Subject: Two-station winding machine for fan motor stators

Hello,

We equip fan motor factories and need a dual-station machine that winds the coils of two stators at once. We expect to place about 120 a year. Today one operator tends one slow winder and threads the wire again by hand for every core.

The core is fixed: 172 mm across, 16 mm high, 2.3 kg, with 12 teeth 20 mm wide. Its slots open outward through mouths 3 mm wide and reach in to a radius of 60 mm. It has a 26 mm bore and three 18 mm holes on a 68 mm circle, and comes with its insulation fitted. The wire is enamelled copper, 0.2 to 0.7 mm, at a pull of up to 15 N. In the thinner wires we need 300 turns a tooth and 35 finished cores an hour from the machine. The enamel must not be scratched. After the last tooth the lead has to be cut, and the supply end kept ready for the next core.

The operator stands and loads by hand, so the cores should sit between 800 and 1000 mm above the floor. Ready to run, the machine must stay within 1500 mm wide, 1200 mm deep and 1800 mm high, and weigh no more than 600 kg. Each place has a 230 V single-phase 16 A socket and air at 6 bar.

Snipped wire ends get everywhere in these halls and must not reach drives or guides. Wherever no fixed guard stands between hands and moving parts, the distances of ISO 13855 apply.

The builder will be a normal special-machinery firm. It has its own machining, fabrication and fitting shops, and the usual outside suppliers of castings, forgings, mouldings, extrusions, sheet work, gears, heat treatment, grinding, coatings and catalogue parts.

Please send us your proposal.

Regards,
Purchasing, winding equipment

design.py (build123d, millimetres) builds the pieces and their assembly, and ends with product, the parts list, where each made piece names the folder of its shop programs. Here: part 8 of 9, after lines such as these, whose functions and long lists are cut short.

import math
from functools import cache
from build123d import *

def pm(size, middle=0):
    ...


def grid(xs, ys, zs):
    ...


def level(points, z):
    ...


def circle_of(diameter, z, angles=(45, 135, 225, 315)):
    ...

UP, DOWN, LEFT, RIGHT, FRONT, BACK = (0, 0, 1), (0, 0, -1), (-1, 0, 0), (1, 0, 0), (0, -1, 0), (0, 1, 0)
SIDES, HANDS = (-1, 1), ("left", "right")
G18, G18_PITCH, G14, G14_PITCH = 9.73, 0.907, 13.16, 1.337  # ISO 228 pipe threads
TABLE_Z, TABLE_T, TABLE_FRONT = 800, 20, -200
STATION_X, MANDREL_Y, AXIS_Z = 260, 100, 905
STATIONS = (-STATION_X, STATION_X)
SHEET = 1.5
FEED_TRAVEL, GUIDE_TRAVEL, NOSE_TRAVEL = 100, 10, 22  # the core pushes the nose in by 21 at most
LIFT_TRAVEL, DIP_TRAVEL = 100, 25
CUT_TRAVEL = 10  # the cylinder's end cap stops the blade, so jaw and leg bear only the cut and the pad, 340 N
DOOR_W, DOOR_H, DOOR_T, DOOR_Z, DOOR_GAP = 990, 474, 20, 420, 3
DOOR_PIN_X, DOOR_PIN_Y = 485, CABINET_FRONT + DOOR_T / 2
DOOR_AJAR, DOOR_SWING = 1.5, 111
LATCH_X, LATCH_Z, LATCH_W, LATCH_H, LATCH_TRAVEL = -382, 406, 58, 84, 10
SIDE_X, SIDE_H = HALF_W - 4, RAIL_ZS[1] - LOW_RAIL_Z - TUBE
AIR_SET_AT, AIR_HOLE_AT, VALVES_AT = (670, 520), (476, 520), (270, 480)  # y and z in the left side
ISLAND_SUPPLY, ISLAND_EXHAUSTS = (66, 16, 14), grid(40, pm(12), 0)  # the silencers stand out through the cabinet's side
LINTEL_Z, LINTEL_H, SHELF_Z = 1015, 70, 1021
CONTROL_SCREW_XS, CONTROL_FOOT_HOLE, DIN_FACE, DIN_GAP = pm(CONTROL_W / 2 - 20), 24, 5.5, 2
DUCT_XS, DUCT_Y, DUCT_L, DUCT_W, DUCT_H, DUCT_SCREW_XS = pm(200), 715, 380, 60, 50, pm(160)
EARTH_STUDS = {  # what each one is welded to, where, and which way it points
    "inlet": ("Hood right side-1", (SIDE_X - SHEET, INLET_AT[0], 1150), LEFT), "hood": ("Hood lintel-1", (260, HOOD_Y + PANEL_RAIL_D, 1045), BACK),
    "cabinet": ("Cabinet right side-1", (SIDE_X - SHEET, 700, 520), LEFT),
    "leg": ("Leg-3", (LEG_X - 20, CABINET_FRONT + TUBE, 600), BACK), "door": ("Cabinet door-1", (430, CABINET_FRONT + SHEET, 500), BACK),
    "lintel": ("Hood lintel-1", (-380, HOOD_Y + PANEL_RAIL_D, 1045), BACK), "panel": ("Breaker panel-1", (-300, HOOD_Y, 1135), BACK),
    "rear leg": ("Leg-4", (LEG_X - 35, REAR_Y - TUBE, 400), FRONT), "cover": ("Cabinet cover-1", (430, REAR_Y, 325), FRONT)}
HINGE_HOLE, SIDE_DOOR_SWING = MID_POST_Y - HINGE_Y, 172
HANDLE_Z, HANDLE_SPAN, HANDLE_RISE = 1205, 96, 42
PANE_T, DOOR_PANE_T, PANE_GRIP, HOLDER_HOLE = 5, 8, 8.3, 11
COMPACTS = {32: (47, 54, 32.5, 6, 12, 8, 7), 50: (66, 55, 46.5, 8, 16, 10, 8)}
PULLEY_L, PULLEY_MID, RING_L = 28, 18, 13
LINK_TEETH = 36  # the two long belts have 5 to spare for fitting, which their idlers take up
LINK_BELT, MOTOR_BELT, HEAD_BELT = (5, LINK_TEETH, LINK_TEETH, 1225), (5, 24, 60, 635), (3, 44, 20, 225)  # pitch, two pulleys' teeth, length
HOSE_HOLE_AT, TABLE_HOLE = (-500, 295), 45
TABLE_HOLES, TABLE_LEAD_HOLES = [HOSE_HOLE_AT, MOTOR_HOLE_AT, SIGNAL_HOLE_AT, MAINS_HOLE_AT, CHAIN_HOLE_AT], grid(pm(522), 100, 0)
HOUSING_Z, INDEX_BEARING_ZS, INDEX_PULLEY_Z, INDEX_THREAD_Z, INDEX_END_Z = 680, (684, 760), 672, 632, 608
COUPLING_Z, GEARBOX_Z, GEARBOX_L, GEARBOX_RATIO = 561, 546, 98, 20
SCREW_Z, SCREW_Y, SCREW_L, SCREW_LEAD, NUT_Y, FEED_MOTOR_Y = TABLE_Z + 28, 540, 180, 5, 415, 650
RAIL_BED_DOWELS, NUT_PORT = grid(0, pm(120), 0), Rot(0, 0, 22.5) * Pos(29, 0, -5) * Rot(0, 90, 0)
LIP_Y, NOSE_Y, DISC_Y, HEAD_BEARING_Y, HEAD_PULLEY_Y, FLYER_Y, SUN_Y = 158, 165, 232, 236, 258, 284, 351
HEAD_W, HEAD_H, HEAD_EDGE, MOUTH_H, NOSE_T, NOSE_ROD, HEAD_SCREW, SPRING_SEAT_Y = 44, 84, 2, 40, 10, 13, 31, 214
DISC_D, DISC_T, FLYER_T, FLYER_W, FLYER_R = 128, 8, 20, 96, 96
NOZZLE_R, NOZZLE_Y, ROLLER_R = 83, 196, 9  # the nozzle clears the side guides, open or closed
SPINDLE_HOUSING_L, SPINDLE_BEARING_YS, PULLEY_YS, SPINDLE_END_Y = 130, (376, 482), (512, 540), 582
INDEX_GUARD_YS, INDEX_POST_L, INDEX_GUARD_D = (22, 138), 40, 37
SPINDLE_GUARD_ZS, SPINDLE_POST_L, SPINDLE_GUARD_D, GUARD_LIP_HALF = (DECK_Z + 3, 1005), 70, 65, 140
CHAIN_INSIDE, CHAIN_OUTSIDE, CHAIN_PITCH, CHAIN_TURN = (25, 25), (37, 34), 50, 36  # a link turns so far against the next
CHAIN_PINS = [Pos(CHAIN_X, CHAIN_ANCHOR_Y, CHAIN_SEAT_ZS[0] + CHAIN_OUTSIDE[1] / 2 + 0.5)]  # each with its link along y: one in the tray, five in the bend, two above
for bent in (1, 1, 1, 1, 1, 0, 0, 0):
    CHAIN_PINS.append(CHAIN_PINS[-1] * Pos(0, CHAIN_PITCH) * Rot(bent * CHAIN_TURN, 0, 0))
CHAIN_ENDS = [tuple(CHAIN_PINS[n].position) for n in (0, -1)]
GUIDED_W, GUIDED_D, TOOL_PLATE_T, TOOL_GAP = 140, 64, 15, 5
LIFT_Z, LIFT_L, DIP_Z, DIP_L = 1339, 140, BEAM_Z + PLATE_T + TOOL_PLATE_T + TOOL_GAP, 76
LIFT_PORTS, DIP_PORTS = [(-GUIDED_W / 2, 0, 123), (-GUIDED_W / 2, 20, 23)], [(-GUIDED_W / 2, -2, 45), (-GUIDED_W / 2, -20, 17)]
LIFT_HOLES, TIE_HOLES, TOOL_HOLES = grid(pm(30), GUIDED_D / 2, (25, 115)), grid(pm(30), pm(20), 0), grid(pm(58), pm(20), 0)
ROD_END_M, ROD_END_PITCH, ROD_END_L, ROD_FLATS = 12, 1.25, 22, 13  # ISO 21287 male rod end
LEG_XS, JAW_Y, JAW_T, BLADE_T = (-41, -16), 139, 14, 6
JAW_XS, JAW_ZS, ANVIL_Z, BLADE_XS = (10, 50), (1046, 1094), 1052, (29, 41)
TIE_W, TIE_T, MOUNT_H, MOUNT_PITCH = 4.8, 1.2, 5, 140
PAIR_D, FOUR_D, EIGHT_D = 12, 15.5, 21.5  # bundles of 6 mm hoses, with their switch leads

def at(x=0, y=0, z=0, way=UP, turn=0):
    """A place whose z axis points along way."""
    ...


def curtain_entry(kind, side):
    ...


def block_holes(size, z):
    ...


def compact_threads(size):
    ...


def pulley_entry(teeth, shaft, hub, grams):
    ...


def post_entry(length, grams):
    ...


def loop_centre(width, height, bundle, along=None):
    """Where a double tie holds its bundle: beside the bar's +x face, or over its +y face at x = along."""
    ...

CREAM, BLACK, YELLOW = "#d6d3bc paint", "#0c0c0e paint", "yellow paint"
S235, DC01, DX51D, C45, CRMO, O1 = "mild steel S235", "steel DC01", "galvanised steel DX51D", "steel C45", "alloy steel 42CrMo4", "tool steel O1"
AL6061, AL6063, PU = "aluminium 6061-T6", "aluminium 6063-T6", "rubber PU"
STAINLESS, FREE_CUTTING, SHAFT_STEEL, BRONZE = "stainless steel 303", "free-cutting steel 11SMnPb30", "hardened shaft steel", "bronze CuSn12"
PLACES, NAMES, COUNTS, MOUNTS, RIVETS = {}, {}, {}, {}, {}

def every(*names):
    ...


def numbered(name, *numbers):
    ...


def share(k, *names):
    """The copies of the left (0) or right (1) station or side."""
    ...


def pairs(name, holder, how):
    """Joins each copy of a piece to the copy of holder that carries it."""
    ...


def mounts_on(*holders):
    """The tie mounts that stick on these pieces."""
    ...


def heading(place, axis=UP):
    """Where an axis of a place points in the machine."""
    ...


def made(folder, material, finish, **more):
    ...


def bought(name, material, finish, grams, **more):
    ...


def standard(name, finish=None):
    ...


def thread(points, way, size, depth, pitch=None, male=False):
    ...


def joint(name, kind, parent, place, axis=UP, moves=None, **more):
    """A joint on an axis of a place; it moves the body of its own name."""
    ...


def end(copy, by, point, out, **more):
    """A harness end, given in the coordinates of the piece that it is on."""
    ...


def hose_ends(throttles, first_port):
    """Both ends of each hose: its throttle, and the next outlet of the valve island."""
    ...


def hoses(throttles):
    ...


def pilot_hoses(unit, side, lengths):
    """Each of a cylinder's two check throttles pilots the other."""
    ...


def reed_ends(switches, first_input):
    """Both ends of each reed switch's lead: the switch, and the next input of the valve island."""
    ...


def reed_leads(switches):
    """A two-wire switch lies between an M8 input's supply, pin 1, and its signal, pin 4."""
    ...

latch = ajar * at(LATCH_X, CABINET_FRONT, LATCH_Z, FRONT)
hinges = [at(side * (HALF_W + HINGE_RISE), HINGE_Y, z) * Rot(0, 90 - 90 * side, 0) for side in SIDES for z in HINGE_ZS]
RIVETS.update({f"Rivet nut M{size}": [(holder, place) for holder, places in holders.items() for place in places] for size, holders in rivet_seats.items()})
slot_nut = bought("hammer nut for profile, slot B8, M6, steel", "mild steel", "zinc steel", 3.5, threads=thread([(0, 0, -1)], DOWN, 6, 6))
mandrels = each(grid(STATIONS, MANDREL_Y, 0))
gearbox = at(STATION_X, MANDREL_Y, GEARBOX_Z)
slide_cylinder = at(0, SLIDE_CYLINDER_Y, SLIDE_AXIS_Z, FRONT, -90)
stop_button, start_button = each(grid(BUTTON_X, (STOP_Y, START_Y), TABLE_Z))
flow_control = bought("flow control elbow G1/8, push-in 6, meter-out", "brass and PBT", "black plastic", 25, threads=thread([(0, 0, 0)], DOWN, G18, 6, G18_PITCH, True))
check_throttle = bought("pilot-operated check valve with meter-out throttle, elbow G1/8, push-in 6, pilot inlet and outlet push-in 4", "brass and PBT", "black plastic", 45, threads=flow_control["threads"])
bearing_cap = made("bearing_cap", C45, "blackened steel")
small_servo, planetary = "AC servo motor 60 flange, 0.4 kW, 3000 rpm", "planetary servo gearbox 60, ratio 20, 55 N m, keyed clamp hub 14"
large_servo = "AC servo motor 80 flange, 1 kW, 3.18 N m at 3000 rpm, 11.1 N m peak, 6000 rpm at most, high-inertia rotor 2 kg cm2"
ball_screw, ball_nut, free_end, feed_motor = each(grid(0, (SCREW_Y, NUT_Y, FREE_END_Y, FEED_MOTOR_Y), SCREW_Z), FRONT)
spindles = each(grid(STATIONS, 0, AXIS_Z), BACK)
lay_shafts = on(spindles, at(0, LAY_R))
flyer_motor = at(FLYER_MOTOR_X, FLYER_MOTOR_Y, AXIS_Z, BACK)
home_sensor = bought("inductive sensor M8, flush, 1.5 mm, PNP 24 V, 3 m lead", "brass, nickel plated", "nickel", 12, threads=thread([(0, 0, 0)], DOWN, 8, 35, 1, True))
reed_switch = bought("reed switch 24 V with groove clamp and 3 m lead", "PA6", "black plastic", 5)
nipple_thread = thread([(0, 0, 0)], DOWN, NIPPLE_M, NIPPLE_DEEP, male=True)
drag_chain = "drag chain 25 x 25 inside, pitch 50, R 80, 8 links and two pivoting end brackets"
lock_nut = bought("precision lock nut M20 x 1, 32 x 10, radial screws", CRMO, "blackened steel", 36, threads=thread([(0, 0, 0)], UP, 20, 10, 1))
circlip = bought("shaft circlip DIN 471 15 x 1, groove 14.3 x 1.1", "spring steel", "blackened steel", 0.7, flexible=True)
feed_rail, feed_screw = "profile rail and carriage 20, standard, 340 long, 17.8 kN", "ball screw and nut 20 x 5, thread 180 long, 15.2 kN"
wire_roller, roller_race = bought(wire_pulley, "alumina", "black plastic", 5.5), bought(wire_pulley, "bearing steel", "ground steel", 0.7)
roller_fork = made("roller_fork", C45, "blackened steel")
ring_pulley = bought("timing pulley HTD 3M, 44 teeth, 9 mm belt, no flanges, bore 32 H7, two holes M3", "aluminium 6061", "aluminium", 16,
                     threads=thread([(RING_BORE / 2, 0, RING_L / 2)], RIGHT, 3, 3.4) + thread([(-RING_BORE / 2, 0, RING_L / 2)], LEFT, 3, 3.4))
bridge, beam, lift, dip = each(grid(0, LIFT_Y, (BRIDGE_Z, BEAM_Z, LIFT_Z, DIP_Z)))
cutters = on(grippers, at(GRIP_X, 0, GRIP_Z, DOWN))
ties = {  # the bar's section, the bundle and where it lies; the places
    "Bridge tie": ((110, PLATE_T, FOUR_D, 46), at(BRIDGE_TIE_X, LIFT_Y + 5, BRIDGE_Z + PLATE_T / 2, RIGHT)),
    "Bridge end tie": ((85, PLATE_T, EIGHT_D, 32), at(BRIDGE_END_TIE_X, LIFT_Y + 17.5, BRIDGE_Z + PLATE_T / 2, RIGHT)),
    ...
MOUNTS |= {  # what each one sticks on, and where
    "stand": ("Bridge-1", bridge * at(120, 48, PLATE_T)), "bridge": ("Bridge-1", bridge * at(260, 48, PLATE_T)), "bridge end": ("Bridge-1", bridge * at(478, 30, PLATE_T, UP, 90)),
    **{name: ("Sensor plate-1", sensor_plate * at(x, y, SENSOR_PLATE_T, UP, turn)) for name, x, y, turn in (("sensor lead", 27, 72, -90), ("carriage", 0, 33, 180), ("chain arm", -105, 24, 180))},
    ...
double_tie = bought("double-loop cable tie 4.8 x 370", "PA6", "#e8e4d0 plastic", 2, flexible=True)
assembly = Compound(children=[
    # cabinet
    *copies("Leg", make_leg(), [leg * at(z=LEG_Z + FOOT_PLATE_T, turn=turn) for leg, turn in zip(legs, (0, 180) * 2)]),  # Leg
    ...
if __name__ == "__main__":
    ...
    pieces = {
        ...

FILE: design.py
        "Cover eyelet": bought("ceramic wire eyelet 6 x 3", "alumina", "#e8c8c8 plastic", 1),
        "Isolator handle": bought("lockable main switch 2-pole 25 A, 22 mm mounting", "PA6-GF30 V0", "red plastic", 50, threads=thread([(0, 0, -SHEET)], DOWN, 22, 10, 1.5, True)),
        "Isolator body": bought("lockable main switch 2-pole 25 A, 22 mm mounting", "PA6-GF30 V0", "black plastic", 120, threads=thread([(0, 0, -SHEET)], DOWN, 22, 10, 1.5)),
        "Inlet gland": bought("cable gland M20 x 1.5", "PA6", "black plastic", 12, threads=thread([(0, 0, 0)], DOWN, 20, 9, 1.5, True)),
        "Inlet gland nut": bought("gland lock nut M20 x 1.5", "PA6", "black plastic", 2, threads=thread([(0, 0, 0)], UP, 20, 5, 1.5)),
        "Control plate": made("control_plate", DX51D, "zinc steel"),
        "Control rail": bought("DIN rail 35 x 7.5, 400 long", "steel", "zinc steel", 135),
        "Mounting screw": standard("ISO7380 M4x12"),
        "Terminal row": bought("rail terminals 2.5 mm2 24 A, five sets of L, N and PE, with bridges and a 4 A fuse terminal", "PA6 V0", "grey plastic", 130),
        "Controller": bought("rail PLC with servo bus, 24 in, 16 out, 130 x 100 x 75, 24 V", "pc v0", "light grey plastic", 520),
        "Safety controller": bought("programmable safety relay, 16 inputs, 8 outputs, 8 ms, 45 wide, 24 V", "PA6-GF30 V0", "yellow plastic", 290),
        "Power supply": bought("rail power supply 24 V 5 A 120 W", "PA6-GF30 V0", "light grey plastic", 432),
        "Contactor": bought("contactor 3-pole 25 A, coil 24 V DC", "PA6-GF30 V0", "light grey plastic", 254),
        "End clamp": bought("screw end clamp for a 35 rail", "PA6 V0", "grey plastic", 12, threads=thread([(0, 0, DIN_FACE)], UP, 4, 28)),
        "End clamp screw": standard("ISO4026 M4x20"),
        "Signal duct": bought("slotted wiring duct 60 x 50, 380 long, blue", "PVC", "blue plastic", 95),
        "Mains duct": bought("slotted wiring duct 60 x 50, 380 long, grey", "PVC", "grey plastic", 95),
        "Duct lid": bought("lid for a wiring duct 60 wide, 380 long", "PVC", "grey plastic", 55),
        "Tensioner post": made("tensioner_post", S235, CREAM),
        "Tensioner bar": made("tensioner_bar", S235, CREAM),
        "Tensioner": bought("mechanical wire tensioner 200 to 2000 gf", "aluminium", "white paint", 650, threads=thread([(0, 0, 0)], UP, 8, 14)),
        "Tensioner screw": standard("ISO4762 M8x12"),
        # guard
        "Front post": made("front_post", AL6063, "aluminium"),
        "Left rear post": made("left_rear_post", AL6063, "aluminium"),
        "Right rear post": made("right_rear_post", AL6063, "aluminium"),
        "Middle post": made("middle_post", AL6063, "aluminium"),
        "Roof side rail": made("roof_side_rail", AL6063, "aluminium"),
        "Roof cross rail": made("roof_cross_rail", AL6063, "aluminium"),
        "Guard sill": made("guard_sill", AL6063, "aluminium"),
        "Sill screw": standard("ISO4762 M8x35"),
        "Roof rail screw": standard("ISO7380 M8x20"),
        "Rear post screw": standard("ISO4762 M8x25"),
        "Rail strip": bought("slot cover strip 12 wide, slot 8, 1080 long", "PVC", "black plastic", 30),
        "Post strip": bought("slot cover strip 18 wide, slot 8, 820 long", "PVC", "black plastic", 30),
        "Post cap": bought("profile end cap 30 x 60", "PA6", "black plastic", 8),
        "Corner bracket": bought("cast corner bracket 28 x 28 x 20 for profile", "aluminium A380", "aluminium", 18),
        "Frame nut": slot_nut,
        "Bracket screw": standard("ISO7380 M6x12"),
        "Pane holder": bought("panel holder for profile, slot B8, M5", "zinc", "zinc steel", 22, threads=thread([(0, 10, HOLDER_HOLE)], FRONT, 5, 20)),
        "Roof pane": made("roof_pane", "PC", "clear"),
        "Rear pane": made("rear_pane", "PC", "clear"),
        "Side pane": made("side_pane", "PC", "clear"),
        "Pane screw": standard("ISO7380 M5x16"),
        "Left handle stile": made("left_handle_stile", AL6063, "aluminium"),
        "Right handle stile": made("right_handle_stile", AL6063, "aluminium"),
        "Hinge stile": made("hinge_stile", AL6063, "aluminium"),
        "Side door rail": made("side_door_rail", AL6063, "aluminium"),
        "Stile screw": standard("ISO7380 M8x40"),
        "Door pane": made("door_pane", "PC", "clear"),
        "Post hinge leaf": bought("profile hinge 58 x 48, zinc", "zinc", "black paint", 55),
        "Door hinge leaf": bought("profile hinge 58 x 48, zinc", "zinc", "black paint", 45),
        "Door handle": bought("bow handle 96, M6", "zinc", "chrome", 80, threads=thread(grid(0, pm(HANDLE_SPAN / 2), 0), UP, 6, 11)),
        "Handle screw": standard("ISO7380 M6x30"),
        "Guard lock": bought("coded solenoid guard lock 120 x 40 x 20, locked without power, 2000 N, two safety outputs, 24 V", "PA6-GF30", "dark grey plastic", 230),
        "Lock tongue": bought("coded tongue actuator for guard lock", "stainless steel", "stainless steel", 45),
        "Light curtain receiver": curtain_entry("receiver", -1),
        "Light curtain sender": curtain_entry("sender", 1),
        "Curtain wing": made("curtain_wing", "PC", "clear"),
        "Wing washer": bought("large washer ISO 7093 M6, 6.4 x 18 x 1.6", "steel", "zinc steel", 3),
        "Wing screw": standard("ISO7380 M6x16"),
        "Front pane": made("front_pane", "PC", "clear"),
        # touch screen
        "Screen box": made("screen_box", DC01, CREAM),
        "Screen box screw": standard("ISO7380 M6x10"),
        "Screen box cover": made("screen_box_cover", DC01, CREAM),
        "Screen grommet": bought("rubber grommet for a 26 hole", "rubber", "black rubber", 4),
        "Touch panel": bought("wide touch panel 12.3 in, 24 V 12 W", "pc-abs v0", "black plastic", 1300),
        "Panel clamp": bought("screw clamp for touch panel", "steel", "zinc steel", 8),
        "Touch glass": bought("wide touch panel 12.3 in, 24 V 12 W", "glass", "#70757a plastic", 95),
        # table
        "Table": made("table", S235, "grey steel"),
        "Table screw": standard("ISO4762 M10x20", "blackened steel"),
        "Table knob": bought("fluted knob 32 with stud M10 x 14", "PA6 and steel", "black plastic", 30, threads=thread([(0, 0, 0)], DOWN, 10, 14, male=True)),
        "Table grommet": bought("rubber grommet for a 45 hole in a 20 plate", "rubber", "black rubber", 15),
        "Lead grommet": bought("rubber grommet for a 20 hole in a 20 plate", "rubber", "black rubber", 6),
        "Earth screw": standard("ISO4762 M6x10"),
        "Stop bezel": bought("emergency stop button 30 mm, 60 mm head, twist release, 2 NC", "zinc", "chrome", 60, threads=thread([(0, 0, -5)], DOWN, 30, 19, 1.5, True)),
        "Stop mushroom": bought("emergency stop button 30 mm, 60 mm head, twist release, 2 NC", "PA6", "#e01810 plastic", 30),
        "Stop contacts": bought("emergency stop button 30 mm, 60 mm head, twist release, 2 NC", "PA6 V0", "black plastic", 45, threads=thread([(0, 0, -5)], DOWN, 30, 19, 1.5)),
        "Start bezel": bought("industrial push button 30 mm, momentary, flush, 1 NO", "zinc", "chrome", 50, threads=thread([(0, 0, -5)], DOWN, 30, 19, 1.5, True)),
        "Start cap": bought("industrial push button 30 mm, momentary, flush, 1 NO", "PA6", "#0a7a3c plastic", 10),
        "Start contacts": bought("industrial push button 30 mm, momentary, flush, 1 NO", "PA6 V0", "#f08a10 plastic", 45, threads=thread([(0, 0, -5)], DOWN, 30, 19, 1.5)),
        "Stator core": bought("insulated fan stator core 172 x 16, 12 slots", "electrical steel", "blackened steel", 2300, prop=True),
        "Stator insulator": bought("insulated fan stator core 172 x 16, 12 slots", "PA6", "#ece4cc plastic", 25, prop=True),
        # index units
        "Index housing": made("index_housing", AL6061, "aluminium"),
        "Index housing screw": standard("ISO4762 M8x25"),
        "Locating dowel": standard("ISO2338 6x16"),
        "Index outer ring": standard("BEARING 6206"),
        "Index inner ring": standard("BEARING 6206"),
        "Index spacer": made("index_spacer", S235, "steel"),
        "Index cap": bearing_cap,
        "Bearing cap screw": standard("ISO7380 M4x16"),
        "Index shaft": made("index_shaft", CRMO, "steel", threads=thread([(0, 0, INDEX_THREAD_Z - INDEX_END_Z)], UP, 20, 11, 1, True)),
        "Index key": bought("parallel key DIN6885 A 6 x 6 x 20, steel C45", C45, "steel", 5),
        "Index pulley": pulley_entry(LINK_TEETH, 20, 36, 122),
        "Pulley set screw": standard("ISO4026 M5x8"),
        "Index sleeve": made("index_sleeve", C45, "blackened steel"),
        "Index nut": lock_nut,
        "Index cam": made("index_cam", C45, "blackened steel"),
        "Cam set screw": standard("ISO4026 M5x10"),
        "Sensor hanger": made("sensor_hanger", S235, "zinc steel"),
        "Sensor hanger screw": standard("ISO4762 M6x16"),
        "Index sensor": home_sensor,
        "Index belt": bought("high-torque timing belt round-tooth 5 mm, 15 wide, endless, 1225 long, 245 teeth", "rubber", "black rubber", 62, flexible=True),
        "Index coupling": bought("bellows coupling 30 N m, 55 x 69, both bores 16, clamp hubs", "aluminium hubs, stainless steel bellows", "aluminium", 270),
        "Drive hanger": made("drive_hanger", AL6061, "aluminium"),
        "Gearbox plate": made("gearbox_plate", AL6061, "aluminium"),
        "Hanger screw": standard("ISO4762 M6x25"),
        "Gearbox case": bought(planetary, "steel and aluminium", "grey paint", 1268, threads=thread(circle_of(70, -GEARBOX_L), UP, 5, 10)),
        "Gearbox shaft": bought(planetary, CRMO, "steel", 110),
        "Gearbox hub": bought(planetary, "steel", "steel", 92),
        "Gearbox screw": standard("ISO4762 M5x16"),
        "Index motor case": bought(small_servo, "aluminium and steel", "black paint", 1131),
        "Index motor shaft": bought(small_servo, C45, "steel", 169),
        "Seal sleeve": made("seal_sleeve", C45, "blackened steel"),
        "Index seal": bought("rotary shaft seal DIN 3760 AS 40 x 72 x 7, with dust lip, NBR", "rubber NBR", "black rubber", 28),
        "Clamp collar": made("clamp_collar", C45, "blackened steel"),
        "Collar screw": standard("ISO4762 M6x30"),
        "Mandrel": made("mandrel", CRMO, "steel"),
        "Drive pin": made("drive_pin", CRMO, "steel"),
        "Core plunger": bought("ball plunger M6 x 12, steel, heavy spring 20 to 30 N, with locking patch", "steel", "blackened steel", 2, threads=thread([(0, 0, 0)], DOWN, 6, 12, male=True)),
        # side guides
        "Slide rail": bought("profile rail and carriage 15, standard, 160 long, 11.4 kN", "bearing steel", "ground steel", 232),
        "Slide rail screw": standard("ISO4762 M4x16"),
        "Slide block": bought("profile rail and carriage 15, standard, 160 long, 11.4 kN", "bearing steel", "ground steel", 180, threads=thread(block_holes(15, 28), DOWN, 4, 5)),
        "Slide plate": made("slide_plate", AL6061, "aluminium"),
        "Grease nipple": bought("grease nipple M6, DIN 71412 A, straight", "zinc steel", "zinc steel", 3.1, threads=nipple_thread),
        "Slide post": made("slide_post", S235, "blackened steel"),
        "Slide post screw": standard("ISO4762 M8x25"),
        "Slide apron": made("slide_apron", DC01, "blackened steel"),
        "Shield screw": standard("ISO7380 M4x8", "blackened steel"),
        "Slide lug": made("slide_lug", AL6061, "aluminium"),
        "Drive mount screw": standard("ISO4762 M6x25"),
        "Cylinder bracket": made("cylinder_bracket", AL6061, "aluminium"),
        "Cylinder bracket screw": standard("ISO4762 M8x20"),
        "Guide cylinder": bought("compact air cylinder ISO 21287, 32 x 10, one-piece barrel, rod tapped M8", "aluminium", "aluminium", 261, threads=compact_threads(32)),
        "Guide cylinder rod": bought("compact air cylinder ISO 21287, 32 x 10, one-piece barrel, rod tapped M8", "stainless steel", "stainless steel", 38, threads=thread([(0, 0, 7)], DOWN, 8, 16)),
        "Guide cylinder screw": standard("ISO4762 M6x20"),
        "Guide rod screw": standard("ISO4762 M8x30"),
        "Guide throttle": flow_control,
        "Guide switch": reed_switch,
        "Crossbar": made("crossbar", S235, "nickel"),
        "Crossbar screw": standard("ISO4762 M10x30", "blackened steel"),
        "Arm pivot": made("arm_pivot", C45, "nickel"),
        "Guide arm": made("guide_arm", C45, "nickel"),
        "Arm screw": standard("ISO4762 M5x30"),
        "Guide post": made("guide_post", C45, "nickel"),
        "Guide post screw": standard("ISO4762 M10x20", "stainless steel"),
        "Side guide": made("side_guide", O1, "steel"),
        "Side guide screw": standard("ISO7380 M8x16", "blackened steel"),
        # feed axis
        "Rail bed": made("rail_bed", S235, "blackened steel"),
        "Feed rail": bought(feed_rail, "bearing steel", "ground steel", 751),
        "Feed rail screw": standard("ISO4762 M5x40"),
        "Feed block": bought(feed_rail, "bearing steel", "ground steel", 300, threads=thread(block_holes(20, 30), DOWN, 5, 6)),
        "Carriage": made("carriage", S235, "blackened steel"),
        "Feed block screw": standard("ISO4762 M5x12"),
        "Feed nipple": bought("grease nipple M6, DIN 71412 C, 90 degrees", "zinc steel", "zinc steel", 8, threads=nipple_thread),
        "Ball screw": bought(feed_screw, "bearing steel", "bright steel", 510, threads=thread([(0, 0, 0)], UP, 20, SCREW_L, SCREW_LEAD, True) + thread([(0, 0, -46)], UP, 15, 12, 1, True)),
        "Ball nut": bought(feed_screw, "bearing steel", "grey steel", 338, threads=thread([(0, 0, -10)], UP, 20, 50, SCREW_LEAD) + thread([tuple(NUT_PORT.position)], heading(NUT_PORT, DOWN), 6, 6.5)),
        "Nut bracket": made("nut_bracket", S235, "blackened steel"),
        "Ball nut screw": standard("ISO4762 M6x20"),
        "Fixed support": bought("fixed screw support BK15, block 70 x 48, axis 28 high", C45, "blackened steel", 508),
        "Fixed support inner": bought("fixed screw support BK15, block 70 x 48, axis 28 high", "bearing steel", "ground steel", 55),
        "Screw lock nut": bought("precision lock nut M15 x 1, 25 x 8, radial screws", CRMO, "blackened steel", 18, threads=thread([(0, 0, 0)], UP, 15, 8, 1)),
        "Free support": bought("free screw support BF15 with bearing 6002, axis 28 high", C45, "blackened steel", 357),
        "Free support inner": bought("free screw support BF15 with bearing 6002, axis 28 high", "bearing steel", "ground steel", 10),
        "Support screw": standard("ISO4762 M6x50", "blackened steel"),
        "Feed coupling": bought("bellows coupling 4.5 N m, 32 x 40, bores 14 and 12, clamp hubs", "aluminium hubs, stainless steel bellows", "aluminium", 58),
        "Feed motor bracket": made("feed_motor_bracket", AL6061, "aluminium"),
        "Feed motor case": bought(small_servo, "aluminium and steel", "black paint", 1131),
        "Feed motor shaft": bought(small_servo, C45, "steel", 169),
        "Feed motor screw": standard("ISO4762 M5x20"),
        "Feed stop": made("feed_stop", S235, "blackened steel"),
        "Feed stop screw": standard("ISO4762 M6x40"),
        "Stop pad": bought("self-adhesive buffer 16 x 4", "rubber PU", "black rubber", 1),
        "Stop lug": made("stop_lug", S235, "blackened steel"),
        "Carriage screw": standard("ISO4762 M6x16"),
        "Sensor angle": made("sensor_angle", S235, "zinc steel"),
        "Sensor angle screw": standard("ISO4762 M5x12"),
        "Feed sensor": home_sensor,
        "Left bay screen": made("left_bay_screen", DC01, BLACK),
        "Right bay screen": made("right_bay_screen", DC01, BLACK),
        "Bay hatch": made("bay_hatch", DC01, BLACK),
        "Scrap bar": made("scrap_bar", AL6061, "aluminium"),
        "Scrap bar screw": standard("ISO7380 M5x20"),
        # winding spindles
        "Spindle housing": made("spindle_housing", AL6061, "aluminium"),
        "Spindle housing screw": standard("ISO4762 M8x25"),
        "Spindle dowel": standard("ISO2338 6x20"),
        "Spindle outer ring": standard("BEARING 6206"),
        "Spindle inner ring": standard("BEARING 6206"),
        "Spindle spacer": made("spindle_spacer", S235, "steel"),
        "Front cap": made("front_cap", C45, "blackened steel"),
        "Rear cap": bearing_cap,
        "Spindle": made("spindle", CRMO, "steel", threads=thread([(0, 0, -13)], UP, 20, 12, 1, True) + thread([(0, 0, SPINDLE_END_Y - FLYER_Y)], DOWN, 25, 14.5, 1.5, True)),
        "Wire eyelet": bought("ceramic wire eyelet 8 x 3", "alumina", "#e8c8c8 plastic", 2),
        "Link pulley": pulley_entry(LINK_TEETH, 25, 41, 115),
        "Link belt": bought("high-torque timing belt round-tooth 5 mm, 15 wide, endless, 1225 long, 245 teeth", "rubber", "black rubber", 62, flexible=True),
        "Spindle key": bought("parallel key DIN6885 A 8 x 7 x 20, steel C45", C45, "steel", 8),
        "Spindle pulley": pulley_entry(MOTOR_BELT[2], 25, 41, 355),
        "Spindle sleeve": made("spindle_sleeve", C45, "blackened steel"),
        "Spindle nut": bought("precision lock nut M25 x 1.5, 38 x 12, radial screws", CRMO, "blackened steel", 56, threads=thread([(0, 0, 0)], UP, 25, 12, 1.5)),
        "Flyer cam": made("flyer_cam", C45, "blackened steel"),
        "Sensor plate": made("sensor_plate", S235, "zinc steel"),
        "Sensor plate screw": standard("ISO4762 M4x12"),
        "Flyer sensor": home_sensor,
        "Sensor nut": standard("ISO4035 M8x1"),
        "Motor plate": made("motor_plate", AL6061, "aluminium"),
        "Motor plate washer": standard("ISO7089 M6"),
        "Flyer motor case": bought(large_servo, "aluminium and steel", "black paint", 2490),
        "Flyer motor shaft": bought(large_servo, C45, "steel", 310),
        "Flyer motor screw": standard("ISO4762 M6x20"),
        "Motor pulley": pulley_entry(MOTOR_BELT[1], 19, 31, 50),
        "Motor set screw": standard("ISO4026 M5x6"),
        "Motor belt": bought("high-torque timing belt round-tooth 5 mm, 15 wide, endless, 635 long, 127 teeth", "rubber", "black rubber", 33, flexible=True),
        "Idler bracket": made("idler_bracket", AL6061, "aluminium"),
        "Idler bracket screw": standard("ISO4762 M6x16"),
        "Idler axle": made("idler_axle", C45, "blackened steel"),
        "Idler washer": standard("ISO7089 M8"),
        "Idler screw": standard("ISO4017 M8x25"),
        "Idler roller": made("idler_roller", AL6061, "aluminium"),
        "Idler outer ring": standard("BEARING 6002"),
        "Idler inner ring": standard("BEARING 6002"),
        "Roller circlip": bought("bore circlip DIN 472 32 x 1.2, groove 33.7 x 1.3", "spring steel", "blackened steel", 2.2, flexible=True),
        "Idler circlip": circlip,
        # belt guards and drag chain
        "Index guard plate": made("index_guard_plate", DX51D, "zinc steel"),
        "Index guard post": post_entry(INDEX_POST_L, 13),
        "Index guard": made("index_guard", DC01, YELLOW),
        "Index guard end": made("index_guard_end", DC01, YELLOW),
        "Spindle guard plate": made("spindle_guard_plate", DX51D, "zinc steel"),
        "Spindle guard post": post_entry(SPINDLE_POST_L, 23),
        "Spindle guard": made("spindle_guard", DC01, YELLOW),
        "Guard grommet": bought("rubber grommet for a 12 hole in a 2.5 wall", "rubber", "black rubber", 1.5),
        "Chain tray": made("chain_tray", DX51D, "zinc steel"),
        "Drag chain link": bought(drag_chain, "PA6-GF30", "black plastic", 30),
        "Chain anchor": bought(drag_chain, "PA6-GF30", "black plastic", 26),
        "Chain driver": bought(drag_chain, "PA6-GF30", "black plastic", 30),
        "Chain screw": standard("ISO7380 M4x12"),
        # flyers and heads
        "Flyer": made("flyer", AL6061, "aluminium", threads=thread([(0, -NOZZLE_R, 0)], UP, 10, FLYER_T)),
        "Flyer key": bought("parallel key DIN6885 A 6 x 6 x 14, steel C45", C45, "steel", 4),
        "Flyer nut": lock_nut,
        "Balance weight": made("balance_weight", AL6061, "aluminium"),
        "Balance screw": standard("ISO4762 M5x40", "blackened steel"),
        "Nozzle": made("nozzle", STAINLESS, "stainless steel", threads=thread([(0, 0, 3)], UP, 10, FLYER_T - 4, male=True)),
        "Flyer fork": roller_fork,
        "Flyer fork screw": standard("ISO4762 M4x30"),
        "Flyer roller": wire_roller,
        "Roller race": roller_race,
        "Fork roller pin": standard("ISO2338 3x30"),
        "Inner roller": wire_roller,
        "Inner roller pin": standard("ISO2338 3x16"),
        "Entry fork": roller_fork,
        "Entry fork screw": standard("ISO4762 M4x25"),
        "Entry fork nut": standard("ISO4032 M4"),
        "Entry roller": wire_roller,
        "Lay housing": made("lay_housing", AL6061, "aluminium"),
        "Lay housing washer": bought("hardened thick washer 4.3 x 9 x 2, steel", "steel", "blackened steel", 0.8),
        "Lay housing screw": standard("ISO4762 M4x16"),
        "Lay circlip": bought("bore circlip DIN 472 22 x 1, groove 23 x 1.1", "spring steel", "blackened steel", 1.1, flexible=True),
        "Lay outer ring": standard("BEARING 608"),
        "Lay inner ring": standard("BEARING 608"),
        "Lay shaft": made("lay_shaft", CRMO, "steel"),
        "Front lay pulley": bought("timing pulley HTD 3M, 20 teeth, 9 mm belt, bore 8, hub behind", "aluminium 6061", "aluminium", 10, threads=thread([(4, 0, RING_L + 3.5)], RIGHT, 3, 4)),
        "Rear lay pulley": bought("timing pulley HTD 3M, 20 teeth, 9 mm belt, bore 8, hub in front", "aluminium 6061", "aluminium", 10, threads=thread([(4, 0, -3.5)], RIGHT, 3, 4)),
        "Lay set screw": standard("ISO4026 M3x4"),
        "Fixed pulley": ring_pulley,
        "Head pulley": ring_pulley,
        "Head belt": bought("timing belt round-tooth 3 mm, 9 wide, endless, 225 long, 75 teeth", "rubber", "black rubber", 5, flexible=True),
        "Rear belt guard": made("rear_belt_guard", AL6061, "black anodised aluminium"),
        "Front belt guard": made("front_belt_guard", DC01, "blackened steel"),
        "Belt guard screw": standard("ISO7380 M4x10", "blackened steel"),
        "Head disc": made("head_disc", C45, "chrome"),
        "Head outer ring": standard("BEARING 6002"),
        "Head inner ring": standard("BEARING 6002"),
        "Head circlip": circlip,
        "Winding head": made("winding_head", O1, "chrome"),
        "Head screw": standard("ISO4762 M5x16"),
        "Nose block": made("nose_block", O1, "steel"),
        "Nose rod": bought("shoulder screw 5 x 30, M4, 12.9", "alloy steel", "steel", 7, threads=thread([(0, 0, 0)], DOWN, 4, 8, male=True)),
        "Nose spring": made("nose_spring", "spring steel", "steel"),
        # overhead unit
        "Bridge foot": made("bridge_foot", AL6061, "aluminium"),
        "Bridge foot screw": standard("ISO4762 M8x40"),
        "Lower upright": made("lower_upright", AL6061, "aluminium"),
        "Lower upright washer": bought("heavy washer DIN 7349 10.5 x 25 x 4, steel", "steel", "blackened steel", 12.7),
        "Lower upright screw": standard("ISO4762 M10x35", "blackened steel"),
        "Reach arm": made("reach_arm", AL6061, "aluminium"),
        "Reach arm screw": standard("ISO4762 M8x30"),
        "Upper upright": made("upper_upright", AL6061, "aluminium"),
        "Bridge pad": made("bridge_pad", AL6061, "aluminium"),
        "Bridge": made("bridge", AL6061, "aluminium"),
        "Bridge screw": standard("ISO4762 M8x45"),
        "Guide bush": made("guide_bush", BRONZE, "bronze"),
        "Rod wiper": bought("rod wiper 35 x 43 x 4 / 6, snap-in, NBR", "rubber NBR", "black rubber", 2.5),
        "Bush screw": standard("ISO7380 M5x16"),
        "Cylinder stand": made("cylinder_stand", AL6061, "aluminium"),
        "Stand screw": standard("ISO4762 M8x40"),
        "Lift cylinder": bought("three-rod guided air cylinder 50 x 100", "aluminium", "aluminium", 2400, threads=thread(LIFT_HOLES, FRONT, 8, 16) + thread(LIFT_PORTS, RIGHT, G18, 7.5, G18_PITCH) + thread(grid(0, -GUIDED_D / 2, (15, LIFT_L - 18)), BACK, G18, 6, G18_PITCH)),
        "Lift ram": bought("three-rod guided air cylinder 50 x 100", "steel", "blackened steel", 1950, threads=thread(level(TIE_HOLES, -TOOL_GAP), DOWN, 6, TOOL_PLATE_T)),
        "Cylinder screw": standard("ISO4762 M8x35"),
        "Lift throttle": check_throttle,
        "Port plug": bought("screw plug G1/8, hexagon socket", "steel", "blackened steel", 3, threads=thread([(0, 0, 0)], DOWN, G18, 6, G18_PITCH, True)),
        "Lift switch": reed_switch,
        "Cylinder spacer": made("cylinder_spacer", AL6061, "aluminium"),
        "Dip cylinder": bought("three-rod guided air cylinder 50 x 25", "aluminium", "aluminium", 1350, threads=thread(DIP_PORTS, RIGHT, G18, 7.5, G18_PITCH) + thread([(0, -GUIDED_D / 2, 15)], BACK, G18, 6, G18_PITCH)),
        "Dip ram": bought("three-rod guided air cylinder 50 x 25", "steel", "blackened steel", 1450, threads=thread(level(TOOL_HOLES, -TOOL_GAP), DOWN, 8, TOOL_PLATE_T)),
        "Dip cylinder screw": standard("ISO4762 M6x90"),
        "Dip throttle": check_throttle,
        "Dip switch": reed_switch,
        "Beam": made("beam", AL6061, "aluminium"),
        "Beam screw": standard("ISO4762 M8x25"),
        "Guide rod": made("guide_rod", SHAFT_STEEL, "chrome"),
        "Rod set screw": standard("ISO4026 M10x16", "blackened steel"),
        # grippers
        "Gripper plate": made("gripper_plate", AL6061, "aluminium"),
        "Cutter cylinder": bought("compact air cylinder ISO 21287, 50 x 10, one-piece barrel, male rod end M12 x 1.25", "aluminium", "aluminium", 480, threads=compact_threads(50)),
        "Cutter rod": bought("compact air cylinder ISO 21287, 50 x 10, one-piece barrel, male rod end M12 x 1.25", "stainless steel", "stainless steel", 90, threads=thread([(0, 0, COMPACTS[50][6])], UP, ROD_END_M, ROD_END_L, ROD_END_PITCH, True)),
        "Cutter throttle": flow_control,
        "Cutter switch": reed_switch,
        "Gripper leg": made("gripper_leg", AL6061, "aluminium"),
        "Gripper leg screw": standard("ISO4762 M8x40"),
        "Fixed jaw": made("fixed_jaw", O1, "blackened steel"),
        "Jaw dowel": standard("ISO2338 6x20"),
        "Jaw screw": standard("ISO4762 M6x20", "blackened steel"),
        "Jaw cover": made("jaw_cover", C45, "blackened steel"),
        "Jaw cover screw": standard("ISO7380 M8x16", "stainless steel"),
        "Blade": made("blade", O1, "blackened steel"),
        "Grip pad": made("grip_pad", PU, "black rubber"),
        "Blade yoke": made("blade_yoke", C45, "blackened steel"),
        "Yoke nut": bought("thin nut ISO 8675 M12 x 1.25", "steel", "blackened steel", 8, threads=thread([(0, 0, 0)], UP, ROD_END_M, 6, ROD_END_PITCH)),
        "Blade screw": standard("ISO7380 M4x12", "blackened steel"),
        # ties and earthing
        "Bridge tie": double_tie,
        "Bridge end tie": double_tie,
        "Beam tie": double_tie,
        "Beam end tie": double_tie,
        "Upright tie": double_tie,
        "Lower tie": double_tie,
        "Tie mount": bought("self-adhesive cable tie mount 19 x 19", "PA6", "white plastic", 0.8),
        "Earth stud": bought("weld stud M6 x 16, ISO 13918 PT, steel 4.8, copper plated", S235, "copper plated steel", 2.99, threads=thread([(0, 0, 2)], UP, 6, 14, male=True)),
        "Earth washer": bought("serrated contact washer 6.4 x 11 x 0.7", "spring steel", "zinc steel", 0.35),
        "Earth nut": standard("ISO4032 M6"),
    }

    # Screws, set screws and nozzles on whatever turns or strokes go in with medium threadlocker
    joins = [
        # cabinet: MIG fillet welds, the sheets stitched
        *pairs("Foot plate", "Leg", "weld"), *pairs("Cap plate", "Leg", "weld"), *pairs("Hinge block", "Cabinet door", "weld"),
        *[[rail, leg, "weld"] for rail in every("Front top rail", "Front bottom rail") for leg in ("Leg-1", "Leg-3")],
        *[[rail, leg, "weld"] for rail in every("Rear rail") for leg in ("Leg-2", "Leg-4")],
        *[[piece, leg, "weld"] for k, side in enumerate(every("Cabinet left side", "Cabinet right side")) for piece in [side, *share(k, "Side rail")] for leg in share(k, "Leg")],
        *[[cross, rail, "weld"] for k in (0, 1) for cross, rail in zip(every("Cross rail"), share(k, "Side rail"))],
        *[["Cabinet floor-1", rail, "weld"] for rail in ("Side rail-1", "Side rail-3", "Front bottom rail-1", "Rear rail-1")],

        ["Door stop-1", "Leg-1", "weld"], *[[stud, holder, "weld"] for stud, (holder, point, way) in zip(every("Earth stud"), EARTH_STUDS.values())],
        *[[copy, holder, "crimp"] for nut, seats in RIVETS.items() for copy, (holder, place) in zip(every(nut), seats)],  # upset behind the wall, after painting
        ["Latch case-1", "Cabinet door-1", "snap"], ["Filter fan-1", "Cabinet cover-1", "snap"], ["Outlet filter-1", "Cabinet cover-1", "snap"],
        # hood: MIG fillet welds, the sheets stitched
        *[[rail, leg, "weld"] for rail in every("Hood lintel", "Hood front rail") for leg in every("Hood front leg")],
        *[[rail, leg, "weld"] for rail in every("Hood rear rail") for leg in every("Hood rear leg")],
        *[[piece, leg, "weld"] for k, side in enumerate(("Hood left side-1", "Hood right side-1")) for piece in [side, *share(k, "Hood foot", "Hood tie")] for leg in share(k, "Hood front leg", "Hood rear leg")],
        ["Hood shelf-1", "Hood lintel-1", "weld"], ["Hood shelf-1", "Hood rear rail-1", "weld"], ["Hood top-1", "Hood front rail-1", "weld"], ["Hood top-1", "Hood rear rail-2", "weld"],
        *pairs("Bay baffle", "Hood front leg", "weld"), *pairs("Tensioner post", "Hood top", "weld"), *pairs("Tensioner post", "Tensioner bar", "weld"),
        *pairs("Threading tube", "Bay cover", "weld"), *pairs("Cover eyelet", "Threading tube", "glue"),
        ["Breaker-1", "Breaker rail-1", "snap"], *pairs("End clamp", "Control rail", "clamp"), ["Duct lid-1", "Signal duct-1", "snap"], ["Duct lid-2", "Mains duct-1", "snap"],
        # guard
        ["Rail strip-1", "Roof cross rail-1", "snap"], *pairs("Post strip", "Front post", "snap"),
        *[[cap, post, "press"] for cap, post in zip(every("Post cap"), ("Front post-1", "Left rear post-1", "Front post-2", "Right rear post-1"))],  # by ribbed pegs, drawn smooth
        ["Touch glass-1", "Touch panel-1", "glue"], *pairs("Panel clamp", "Touch panel", "clamp"),
        # table and stations
        ["Stator core-1", "Table-1", "rests"],
        # bearing rings are 0.002 to 0.03 tight by their k5 and N7 seats, which are drawn at the nominal size
        *pairs("Index inner ring", "Index shaft", "press"), *pairs("Drive pin", "Mandrel", "press"), *pairs("Arm pivot", "Crossbar", "press"),
        *pairs("Index seal", "Table", "press"),
        *pairs("Clamp collar", "Index shaft", "clamp"), *pairs("Clamp collar", "Mandrel", "clamp"), *pairs("Guide arm", "Arm pivot", "clamp"),
        ["Index coupling-1", "Index shaft-2", "clamp"], ["Index coupling-1", "Gearbox shaft-1", "clamp"], ["Gearbox hub-1", "Index motor shaft-1", "clamp"],
        # feed axis and spindles
        ["Feed coupling-1", "Ball screw-1", "clamp"], ["Feed coupling-1", "Feed motor shaft-1", "clamp"], ["Free support inner-1", "Ball screw-1", "press"],
        *pairs("Stop pad", "Feed stop", "glue"), *[[eyelet, seat, "glue"] for k in (0, 1) for eyelet, seat in zip(share(k, "Wire eyelet"), share(k, "Spindle", "Nozzle"))],
        *pairs("Spindle inner ring", "Spindle", "press"), *pairs("Lay inner ring", "Lay shaft", "press"),
        *pairs("Flyer roller pin", "Flyer fork", "press"), *pairs("Entry roller pin", "Entry fork", "press"), *pairs("Inner roller pin", "Spindle", "press"),
        *pairs("Table dowel", "Table", "press"), *pairs("Spindle dowel", "Carriage", "press"), *pairs("Idler outer ring", "Idler roller", "press"),
        *[[*numbered("Drag chain link", n, n + 1), "linked"] for n in (2, 3, 4, 5, 7)],
        # overhead unit
        *pairs("Jaw dowel", "Fixed jaw", "press"), *pairs("Grip pad", "Blade", "glue"), *[join for unit in ("Lift", "Dip", "Cutter", "Guide") for join in pairs(f"{unit} switch", f"{unit} cylinder", "clamp")],
        # ties
        *[join for tie, bar in (("Bridge tie", "Bridge"), ("Bridge end tie", "Bridge"), ("Beam tie", "Beam"), ("Beam end tie", "Beam")) for join in pairs(tie, bar, "tie")],
        ["Upright tie-1", "Upper upright-1", "tie"], ["Upright tie-2", "Upper upright-1", "tie"], ["Lower tie-1", "Lower upright-1", "tie"],
        *[[mount, holder, "glue"] for mount, (holder, place) in zip(every("Tie mount"), MOUNTS.values())],
    ]

    bodies = {  # each belt runs round, but is listed with the body that carries its pulleys
        "frame": every("Leg", "Table"),
        "cabinet door": every("Cabinet door", "Hinge block", "Door pin", "Latch case") + ["Earth stud-5", "Earth washer-5", "Earth nut-5"],
        "latch": every("Latch slider", "Latch bolt"),
        "stop button": every("Stop mushroom"),
        "start button": every("Start cap"),
        "index rotor": every("Index motor shaft", "Gearbox hub"),
        "side guides": every("Slide plate", "Slide block", "Slide block screw", "Slide post", "Slide post screw", "Slide apron", "Apron screw", "Slide lug", "Slide lug screw", "Guide cylinder rod", "Guide rod screw",
                             "Crossbar", "Crossbar screw", "Arm pivot", "Guide arm", "Arm screw", "Guide post", "Guide post screw", "Side guide", "Side guide screw") + numbered("Grease nipple", 1, 2, 3, 4),
        "feed screw": every("Ball screw", "Fixed support inner", "Screw lock nut", "Free support inner", "Feed coupling", "Feed motor shaft"),
        "carriage": every("Carriage", "Feed block", "Feed block screw", "Ball nut", "Nut bracket", "Ball nut screw", "Stop lug", "Carriage screw", "Left bay screen", "Right bay screen", "Bay hatch", "Bay screen screw",
                          "Spindle housing", "Spindle housing screw", "Spindle outer ring", "Spindle spacer", "Front cap", "Rear cap", "Spindle cap screw", "Fixed pulley",
                          "Motor plate", "Motor plate washer", "Motor plate screw", "Flyer motor case", "Flyer motor screw", "Motor belt", "Link belt",
                          "Feed nipple", "Spindle dowel", "Sensor plate", "Sensor plate screw", "Flyer sensor",
                          "Spindle guard plate", "Spindle guard", "Spindle guard post", "Spindle guard screw", "Guard grommet"),
        # over the feed's travel the bend lays one link down and takes one up; every link has its hinge, but those inside a body stay on their stops
        "chain bend": every("Drag chain link")[1:6],
        "chain run": every("Drag chain link")[6:],
        "flyer rotor": every("Flyer motor shaft", "Motor pulley", "Motor set screw"),
        "lift": every("Lift ram", "Cylinder spacer", "Dip cylinder", "Dip cylinder screw", "Dip throttle", "Dip switch") + ["Port plug-3"],
        "beam": every("Beam", "Dip ram", "Beam screw", "Guide rod", "Rod set screw", "Gripper plate", "Cutter cylinder", "Cutter cylinder screw", "Cutter throttle", "Cutter switch",
                      "Gripper leg", "Gripper leg screw", "Fixed jaw", "Jaw dowel", "Jaw screw", "Jaw cover", "Jaw cover screw", "Beam tie", "Beam end tie"),
    }
    for k, hand in enumerate(HANDS):
        bodies |= {
            f"{hand} door": every(f"{hand.title()} handle stile") + share(k, "Hinge stile", "Side door rail", "Stile screw", "Door pane", "Door hinge leaf", "Side door nut",
                                                                          "Side door screw", "Door handle", "Handle screw", "Lock tongue"),
            f"{hand} mandrel": share(k, "Mandrel", "Drive pin", "Clamp collar", "Collar screw", "Index shaft", "Index inner ring", "Index key", "Index pulley", "Index set screw",
                                     "Index sleeve", "Index nut", "Core plunger", "Seal sleeve"),
            f"{hand} flyer": share(k, "Spindle", "Spindle inner ring", "Wire eyelet", "Link pulley", "Link set screw", "Flyer", "Flyer key", "Flyer nut", "Nozzle",
                                   "Flyer fork", "Flyer fork screw", "Flyer roller pin", "Flyer roller race", "Inner roller pin", "Inner roller race",
                                   "Lay housing", "Lay housing washer", "Lay housing screw", "Lay circlip", "Lay outer ring",
                                   "Head belt", "Head inner ring", "Head circlip", "Spindle key", "Spindle sleeve", "Spindle nut", "Balance weight", "Balance screw",
                                   "Rear belt guard", "Front belt guard", "Belt guard screw"),
            f"{hand} lay shaft": share(k, "Lay shaft", "Lay inner ring", "Front lay pulley", "Rear lay pulley", "Lay set screw"),
            f"{hand} head": share(k, "Winding head", "Head disc", "Head pulley", "Head outer ring", "Head screw", "Nose spring") + share(k, "Ring set screw")[2:],
            f"{hand} nose": share(k, "Nose block", "Nose rod"),
            f"{hand} flyer roller": share(k, "Flyer roller"),
            f"{hand} inner roller": share(k, "Inner roller"),
            f"{hand} entry roller": share(k, "Entry roller"),
        }
        bodies["carriage"] += share(k, "Ring set screw")[:2]
    bodies["carriage"] += mounts_on("Sensor plate") + numbered("Sensor nut", 5, 6) + numbered("Chain screw", 3, 4) + ["Chain driver-1"]
    bodies["right mandrel"] += every("Index coupling", "Gearbox shaft")
    bodies["right flyer"] += every("Spindle pulley", "Spindle set screw")
    bodies["left mandrel"] += every("Index cam", "Cam set screw")
    bodies["left flyer"] += every("Flyer cam")
    bodies["carriage"] += share(1, "Idler bracket", "Idler bracket screw", "Idler axle", "Idler washer", "Idler screw", "Idler inner ring", "Idler circlip")
    bodies |= {name: share(k, "Idler roller", "Idler outer ring", "Roller circlip") for k, name in enumerate(("index idler", "link idler"))}

    joints = [
        joint("feed", "slide", "frame", ball_nut, DOWN, "carriage", range=[0, FEED_TRAVEL]),
        joint("feed screw", "hinge", "frame", ball_screw),
        joint("chain bend", "hinge", "frame", CHAIN_PINS[1], RIGHT, range=[-CHAIN_TURN, 0]),
        joint("chain run", "hinge", "chain bend", CHAIN_PINS[6], RIGHT, range=[0, CHAIN_TURN]),
        joint("flyer", "hinge", "carriage", spindles[1], moves="right flyer"),
        joint("left flyer", "hinge", "carriage", spindles[0]),
        joint("flyer rotor", "hinge", "carriage", flyer_motor),
        joint("index", "hinge", "frame", mandrels[1], moves="right mandrel"),
        joint("left mandrel", "hinge", "frame", mandrels[0]),
        joint("index rotor", "hinge", "frame", gearbox),
        joint("index idler", "hinge", "frame", PLACES["Idler roller"][0]),
        joint("link idler", "hinge", "carriage", PLACES["Idler roller"][1]),
        joint("side guides", "slide", "frame", slide_cylinder, DOWN, range=[0, GUIDE_TRAVEL]),
        joint("lift", "slide", "frame", lift, DOWN, range=[0, LIFT_TRAVEL]),
        joint("dip", "slide", "lift", dip, DOWN, "beam", range=[0, DIP_TRAVEL]),
        joint("cabinet door", "hinge", "frame", at(DOOR_PIN_X, DOOR_PIN_Y, DOOR_Z), range=[-DOOR_AJAR, DOOR_SWING], after={"latch": LATCH_TRAVEL}, holds_by="hand"),
        joint("latch", "slide", "cabinet door", latch, RIGHT, range=[0, LATCH_TRAVEL], holds_by=["Latch case-1", "Latch slider-1"]),
        joint("stop button", "slide", "frame", stop_button, DOWN, range=[0, 4], holds_by=["Stop bezel-1", "Stop mushroom-1"]),
        joint("start button", "slide", "frame", start_button, DOWN, range=[0, 3], holds_by=["Start bezel-1", "Start cap-1"]),
    ]
    loops = [{"between": ["chain run", "carriage"], "at": CHAIN_ENDS[1], "axis": RIGHT}]
    stops = [
        {"joint": "feed", "at": 0, "between": ["Stop lug-1", "Stop pad-1"]},
        {"joint": "feed", "at": FEED_TRAVEL, "between": ["Stop lug-1", "Stop pad-2"]},
        {"joint": "cabinet door", "at": -DOOR_AJAR, "between": ["Cabinet door-1", "Door stop-1"]},
    ]
    couples = [
        {"follows": "feed screw", "drive": "feed", "ratio": 360 / SCREW_LEAD, "between": ["Ball screw-1", "Ball nut-1"], "unit": True},
        {"follows": "index rotor", "drive": "index", "ratio": GEARBOX_RATIO, "between": ["Gearbox hub-1", "Gearbox shaft-1"], "unit": True},
        {"follows": "left mandrel", "drive": "index", "between": ["Index pulley-1", "Index pulley-2"], "belt": "Index belt-1"},
        {"follows": "flyer rotor", "drive": "flyer", "between": ["Motor pulley-1", "Spindle pulley-1"], "belt": "Motor belt-1", "ratio": MOTOR_BELT[2] / MOTOR_BELT[1]},
        {"follows": "left flyer", "drive": "flyer", "between": ["Link pulley-1", "Link pulley-2"], "belt": "Link belt-1"},
        # no belt is crossed: the idlers run on the belts' backs, and so turn the other way
        {"follows": "index idler", "drive": "index", "between": ["Idler roller-1", "Index pulley-2"], "belt": "Index belt-1", "crossed": True},
        {"follows": "link idler", "drive": "flyer", "between": ["Idler roller-2", "Link pulley-2"], "belt": "Link belt-1", "crossed": True},
    ]
    drives = [  # the cylinders at 0.6 MPa; the index amplifier limits its peak to what the coupling bears; the feed comes up to a new core with 100 N at most, and stops at one that isn't seated
        {"joint": "flyer", "by": ["Flyer motor case-1", "Flyer motor shaft-1"], "rated": 6.1, "peak": 26.6, "speed": 9000},
        {"joint": "feed", "by": ["Feed motor case-1", "Feed motor shaft-1"], "rated": 1400, "peak": 4200, "speed": 250},
        {"joint": "index", "by": ["Index motor case-1", "Index motor shaft-1"], "rated": 23, "peak": 45, "speed": 900},
        {"joint": "side guides", "by": ["Guide cylinder-1", "Guide cylinder rod-1"], "rated": 410, "peak": 410, "speed": 100},
        {"joint": "lift", "by": ["Lift cylinder-1", "Lift ram-1"], "rated": 985, "peak": 985, "speed": 300},
        {"joint": "dip", "by": ["Dip cylinder-1", "Dip ram-1"], "rated": 985, "peak": 985, "speed": 200},
    ]
    springs, tools = [], []
    for k, (hand, flyer) in enumerate(zip(HANDS, ("left flyer", "flyer"))):
        n = k + 1
        joints += [
            joint(f"{hand} lay shaft", "hinge", f"{hand} flyer", lay_shafts[k]),
            joint(f"{hand} head", "hinge", f"{hand} flyer", spindles[k]),
            joint(f"{hand} nose", "slide", f"{hand} head", PLACES["Nose block"][k], range=[0, NOSE_TRAVEL]),
            joint(f"{hand} flyer roller", "hinge", f"{hand} flyer", PLACES["Flyer roller"][k]),
            joint(f"{hand} inner roller", "hinge", f"{hand} flyer", PLACES["Inner roller"][k]),
            joint(f"{hand} entry roller", "hinge", "frame", PLACES["Entry roller"][k]),
            joint(f"{hand} cutter", "slide", "beam", cutters[k], range=[0, CUT_TRAVEL]),
            joint(f"{hand} door", "hinge", "frame", hinges[2 * k], range=[0, SIDE_DOOR_SWING], holds_by="hand"),  # when shut, the bolt inside the guard lock holds it
        ]
        bodies[f"{hand} cutter"] = share(k, "Cutter rod", "Blade yoke", "Yoke nut", "Blade", "Grip pad", "Blade screw")
        couples += [  # the fixed pulley stands still and the flyer carries the lay shaft round it; two like belts so keep the head upright
            {"follows": f"{hand} lay shaft", "drive": flyer, "between": [f"Rear lay pulley-{n}", f"Fixed pulley-{n}"], "belt": f"Head belt-{2 * n - 1}", "ratio": -HEAD_BELT[1] / HEAD_BELT[2]},
            {"follows": f"{hand} head", "drive": f"{hand} lay shaft", "between": [f"Head pulley-{n}", f"Front lay pulley-{n}"], "belt": f"Head belt-{2 * n}", "ratio": HEAD_BELT[2] / HEAD_BELT[1]},
        ]
        stops += [{"joint": f"{hand} nose", "at": NOSE_TRAVEL, "between": [f"Nose block-{n}", f"Winding head-{n}"]},
                  {"joint": f"{hand} door", "at": 0, "between": [f"Lock tongue-{n}", f"Guard lock-{n}"]}]
        drives += [{"joint": f"{hand} cutter", "by": [f"Cutter cylinder-{n}", f"Cutter rod-{n}"], "rated": 1170, "peak": 1170, "speed": 200}]
        springs += [{"copy": f"Nose spring-{n}", "from": [f"{hand} head", (STATIONS[k], SPRING_SEAT_Y, AXIS_Z)], "to": [f"{hand} nose", tuple(PLACES["Nose spring"][k].position)]}]
        tools += [{"on": f"Mandrel-{n}", "at": (STATIONS[k], MANDREL_Y, AXIS_Z), "payload_kg": 3},
                  {"on": f"Nozzle-{n}", "at": (STATIONS[k], NOZZLE_Y, AXIS_Z + NOZZLE_R), "payload_kg": 2},
                  {"on": f"Fixed jaw-{n}", "at": (STATIONS[k] + sum(BLADE_XS) / 2, JAW_Y, ANVIL_Z), "payload_kg": 2}]

    def tied(name, along, number=1):
        return {"by": f"{name}-{number}", "at": tuple((PLACES[name][number - 1] * Pos(loop_centre(*ties[name][0]))).position), "along": along}

    def mounted(name, bundle):
        place = MOUNTS[name][1]
        return {"tie": f"Tie mount-{list(MOUNTS).index(name) + 1}", "at": tuple((place * Pos(0, 0, MOUNT_H + bundle / 2)).position), "along": heading(place, RIGHT)}

    def row(name, count):
        """A run's way along a row of mounts."""
        return [item for n in range(count) for item in (MOUNT_PITCH + 2, f"{name} {n}")][1:]

    # Supplies: mains 230 V 9 A through the inlet gland, isolator and breaker; 24 V 5 A from the rail supply; air at 0.6 MPa through the slide valve, the air set and the dump valve.
    # Behind the contactor: flyer drive (6 A), feed drive and index drive (2.8 A each), each with a power and an encoder cable to its motor and a lead to its home sensor.
    # Before the contactor, behind a 4 A fuse: the rail supply and the filter fan. Hood, cabinet, table, cabinet door and the two covers that carry mains parts
    # have earth wires; the other covers are earthed by their screws, on masked seats.
    # The safety controller takes the stop button, both guard locks, the cabinet door's sensor and the light curtain. Each of them makes the three drives brake (SS1),
    # then takes their torque off on two channels (STO), and cuts the valves' 24 V. So the drives stay on the mains for loading; only the stop button and the cabinet door
    # also drop the contactor, once they have braked. The side doors unlock when the flyer drive reports standstill.
    # Curtain, controller and drive respond in 20 ms, and ISO 13855 asks for 2 mm a millisecond, 100 at least. The flyers (0.0123 kg m2 with pulleys and rotor) stop from 1500 rpm
    # in 73 ms at 26.6 N m: 186 asked, and the beams stand 283 before the nozzles. The mandrels (0.045 kg m2 with cores and rotor) stop in 16 ms: 100 asked, 101 to a core's rim.
    # Valves and checks stop the cylinders in 70 ms: 180 asked, 212 to the beam, 226 to the knives and 270 to the side guides' tips.
    # The controller takes the start button and the lift's reed switches, and has a bus each to the drives, the valve island and the touch panel.
    # Valves, from the front: lift, dip, left cutter, right cutter, side guides; without their 24 V all vent both hoses, and the side guides go limp. The safety controller
    # also drops both coils of the dump valve and watches its pressure switch; on a restart the valves are set first, and the soft start then fills the cylinders.
    # Lift and dip have pilot checks in their ports, so the beam stays where it is even if a hose comes off. The cutters' checks, on the island, keep the wire gripped
    # during loading; no finger enters their mouths. The island reads the other reed switches.
    overhead_hoses = dict(zip(("lift down", "lift up", "dip down", "dip up", "left open", "left cut", "right open", "right cut"), every("Lift throttle", "Dip throttle", "Cutter throttle")))
    guide_hoses = dict(zip(("guides in", "guides out"), every("Guide throttle")))
    overhead_reeds, guide_reeds = dict(zip(("dip low", "left shut", "right shut"), every("Dip switch", "Cutter switch"))), {"guides shut": "Guide switch-1"}
    drive_copies, wired = dict(zip(("flyer", "feed", "index"), every("Flyer drive", "Axis drive"))), every("Post hinge screw")[0]
    duct_z = SHELF_Z + DUCT_H / 2
    left_leads, right_leads = [grid(x, pm(3, y), TABLE_Z - TABLE_T / 2) for x, y, z in TABLE_LEAD_HOLES]
    harnesses = [  # each earth ring goes on before its washer and nut, whichever step its harness follows
        {"name": "Overhead air", "after": "Lower tie-1", "ends": hose_ends(overhead_hoses, 0) | reed_ends(overhead_reeds, 0), "cables": hoses(overhead_hoses) + reed_leads(overhead_reeds),
         "holds": {"bridge": tied("Bridge tie", LEFT), "bridge end": tied("Bridge end tie", LEFT), "beam right": tied("Beam tie", LEFT), "beam left": tied("Beam tie", LEFT, 2),
                   "beam end": tied("Beam end tie", LEFT), "upper": tied("Upright tie", DOWN), "middle": tied("Upright tie", DOWN, 2), "lower": tied("Lower tie", DOWN),
                   "fan out": {"at": (-535, 265, 640), "along": DOWN}},
         "runs": [["lift down", 305, (-95, 180, 1395), (-180, 208, 1340), "bridge"], ["lift up", 270, (-120, 240, 1350), "bridge"],
                  ["dip down", 350, (-120, 158, 1375), (-210, 178, 1395), "bridge"], ["dip up", 380, (-115, 140, 1365), (-210, 165, 1390), "bridge"],
                  ["right open", 200, "beam right"], ["right cut", 190, "beam right"], ["left open", 110, "beam end"], ["left cut", 80, "beam end"],
                  ["beam right", 269, "beam left", 147, "beam end", 330, (-385, 270, 1235), (-395, 275, 1305), "bridge end"],
                  ["bridge", 164, "bridge end", 195, (-528, 190, 1290), "upper", 76, "middle", 195, (-486, 225, 1070), "lower"],
                  {"via": ["lower", 400, (*HOSE_HOLE_AT, 790), "fan out"], "cover": "ties"},
                  *[["fan out", length, f"{hose} valve"] for hose, length in zip(overhead_hoses, (135, 131, 130, 126, 130, 125, 133, 129))],
                  ["dip low", 430, (-60, 262, 1290), (-200, 250, 1345), "bridge"], ["right shut", 300, (320, 215, 1170), "beam right"], ["left shut", 145, (-225, 215, 1180), "beam end"],
                  *[["fan out", 148, f"{name} input"] for name in overhead_reeds]]},
        *pilot_hoses("Lift", 1, (105, 120)), *pilot_hoses("Dip", -1, (90, 115)),
        {"name": "Guide air", "after": "Table screw-1", "ends": hose_ends(guide_hoses, 8) | reed_ends(guide_reeds, 3), "cables": hoses(guide_hoses) + reed_leads(guide_reeds),
         "holds": {name: mounted(name, PAIR_D) for name in ("plate right", "plate left")},
         "runs": [*[[hose, 365, (-60, 300, 655), "plate right"] for hose in guide_hoses], ["plate right", 145, "plate left"], *[["plate left", 305, f"{hose} valve"] for hose in guide_hoses],
                  ["guides shut", 385, "plate right"], ["plate left", 360, "guides shut input"]]},
        {"name": "Supply air", "after": "Table screw-1", "ends": {"air set": end("Supply fitting-1", "fitting", (0, 0, 18), UP), "island": end("Valve island-1", "fitting", ISLAND_SUPPLY, RIGHT)},
         "runs": [["air set", 236, (-SIDE_X, *AIR_HOLE_AT), "island"]], "cables": [{"kind": "PU hose 8x5.5 blue", "d": 8, "from": "air set", "to": "island"}]},
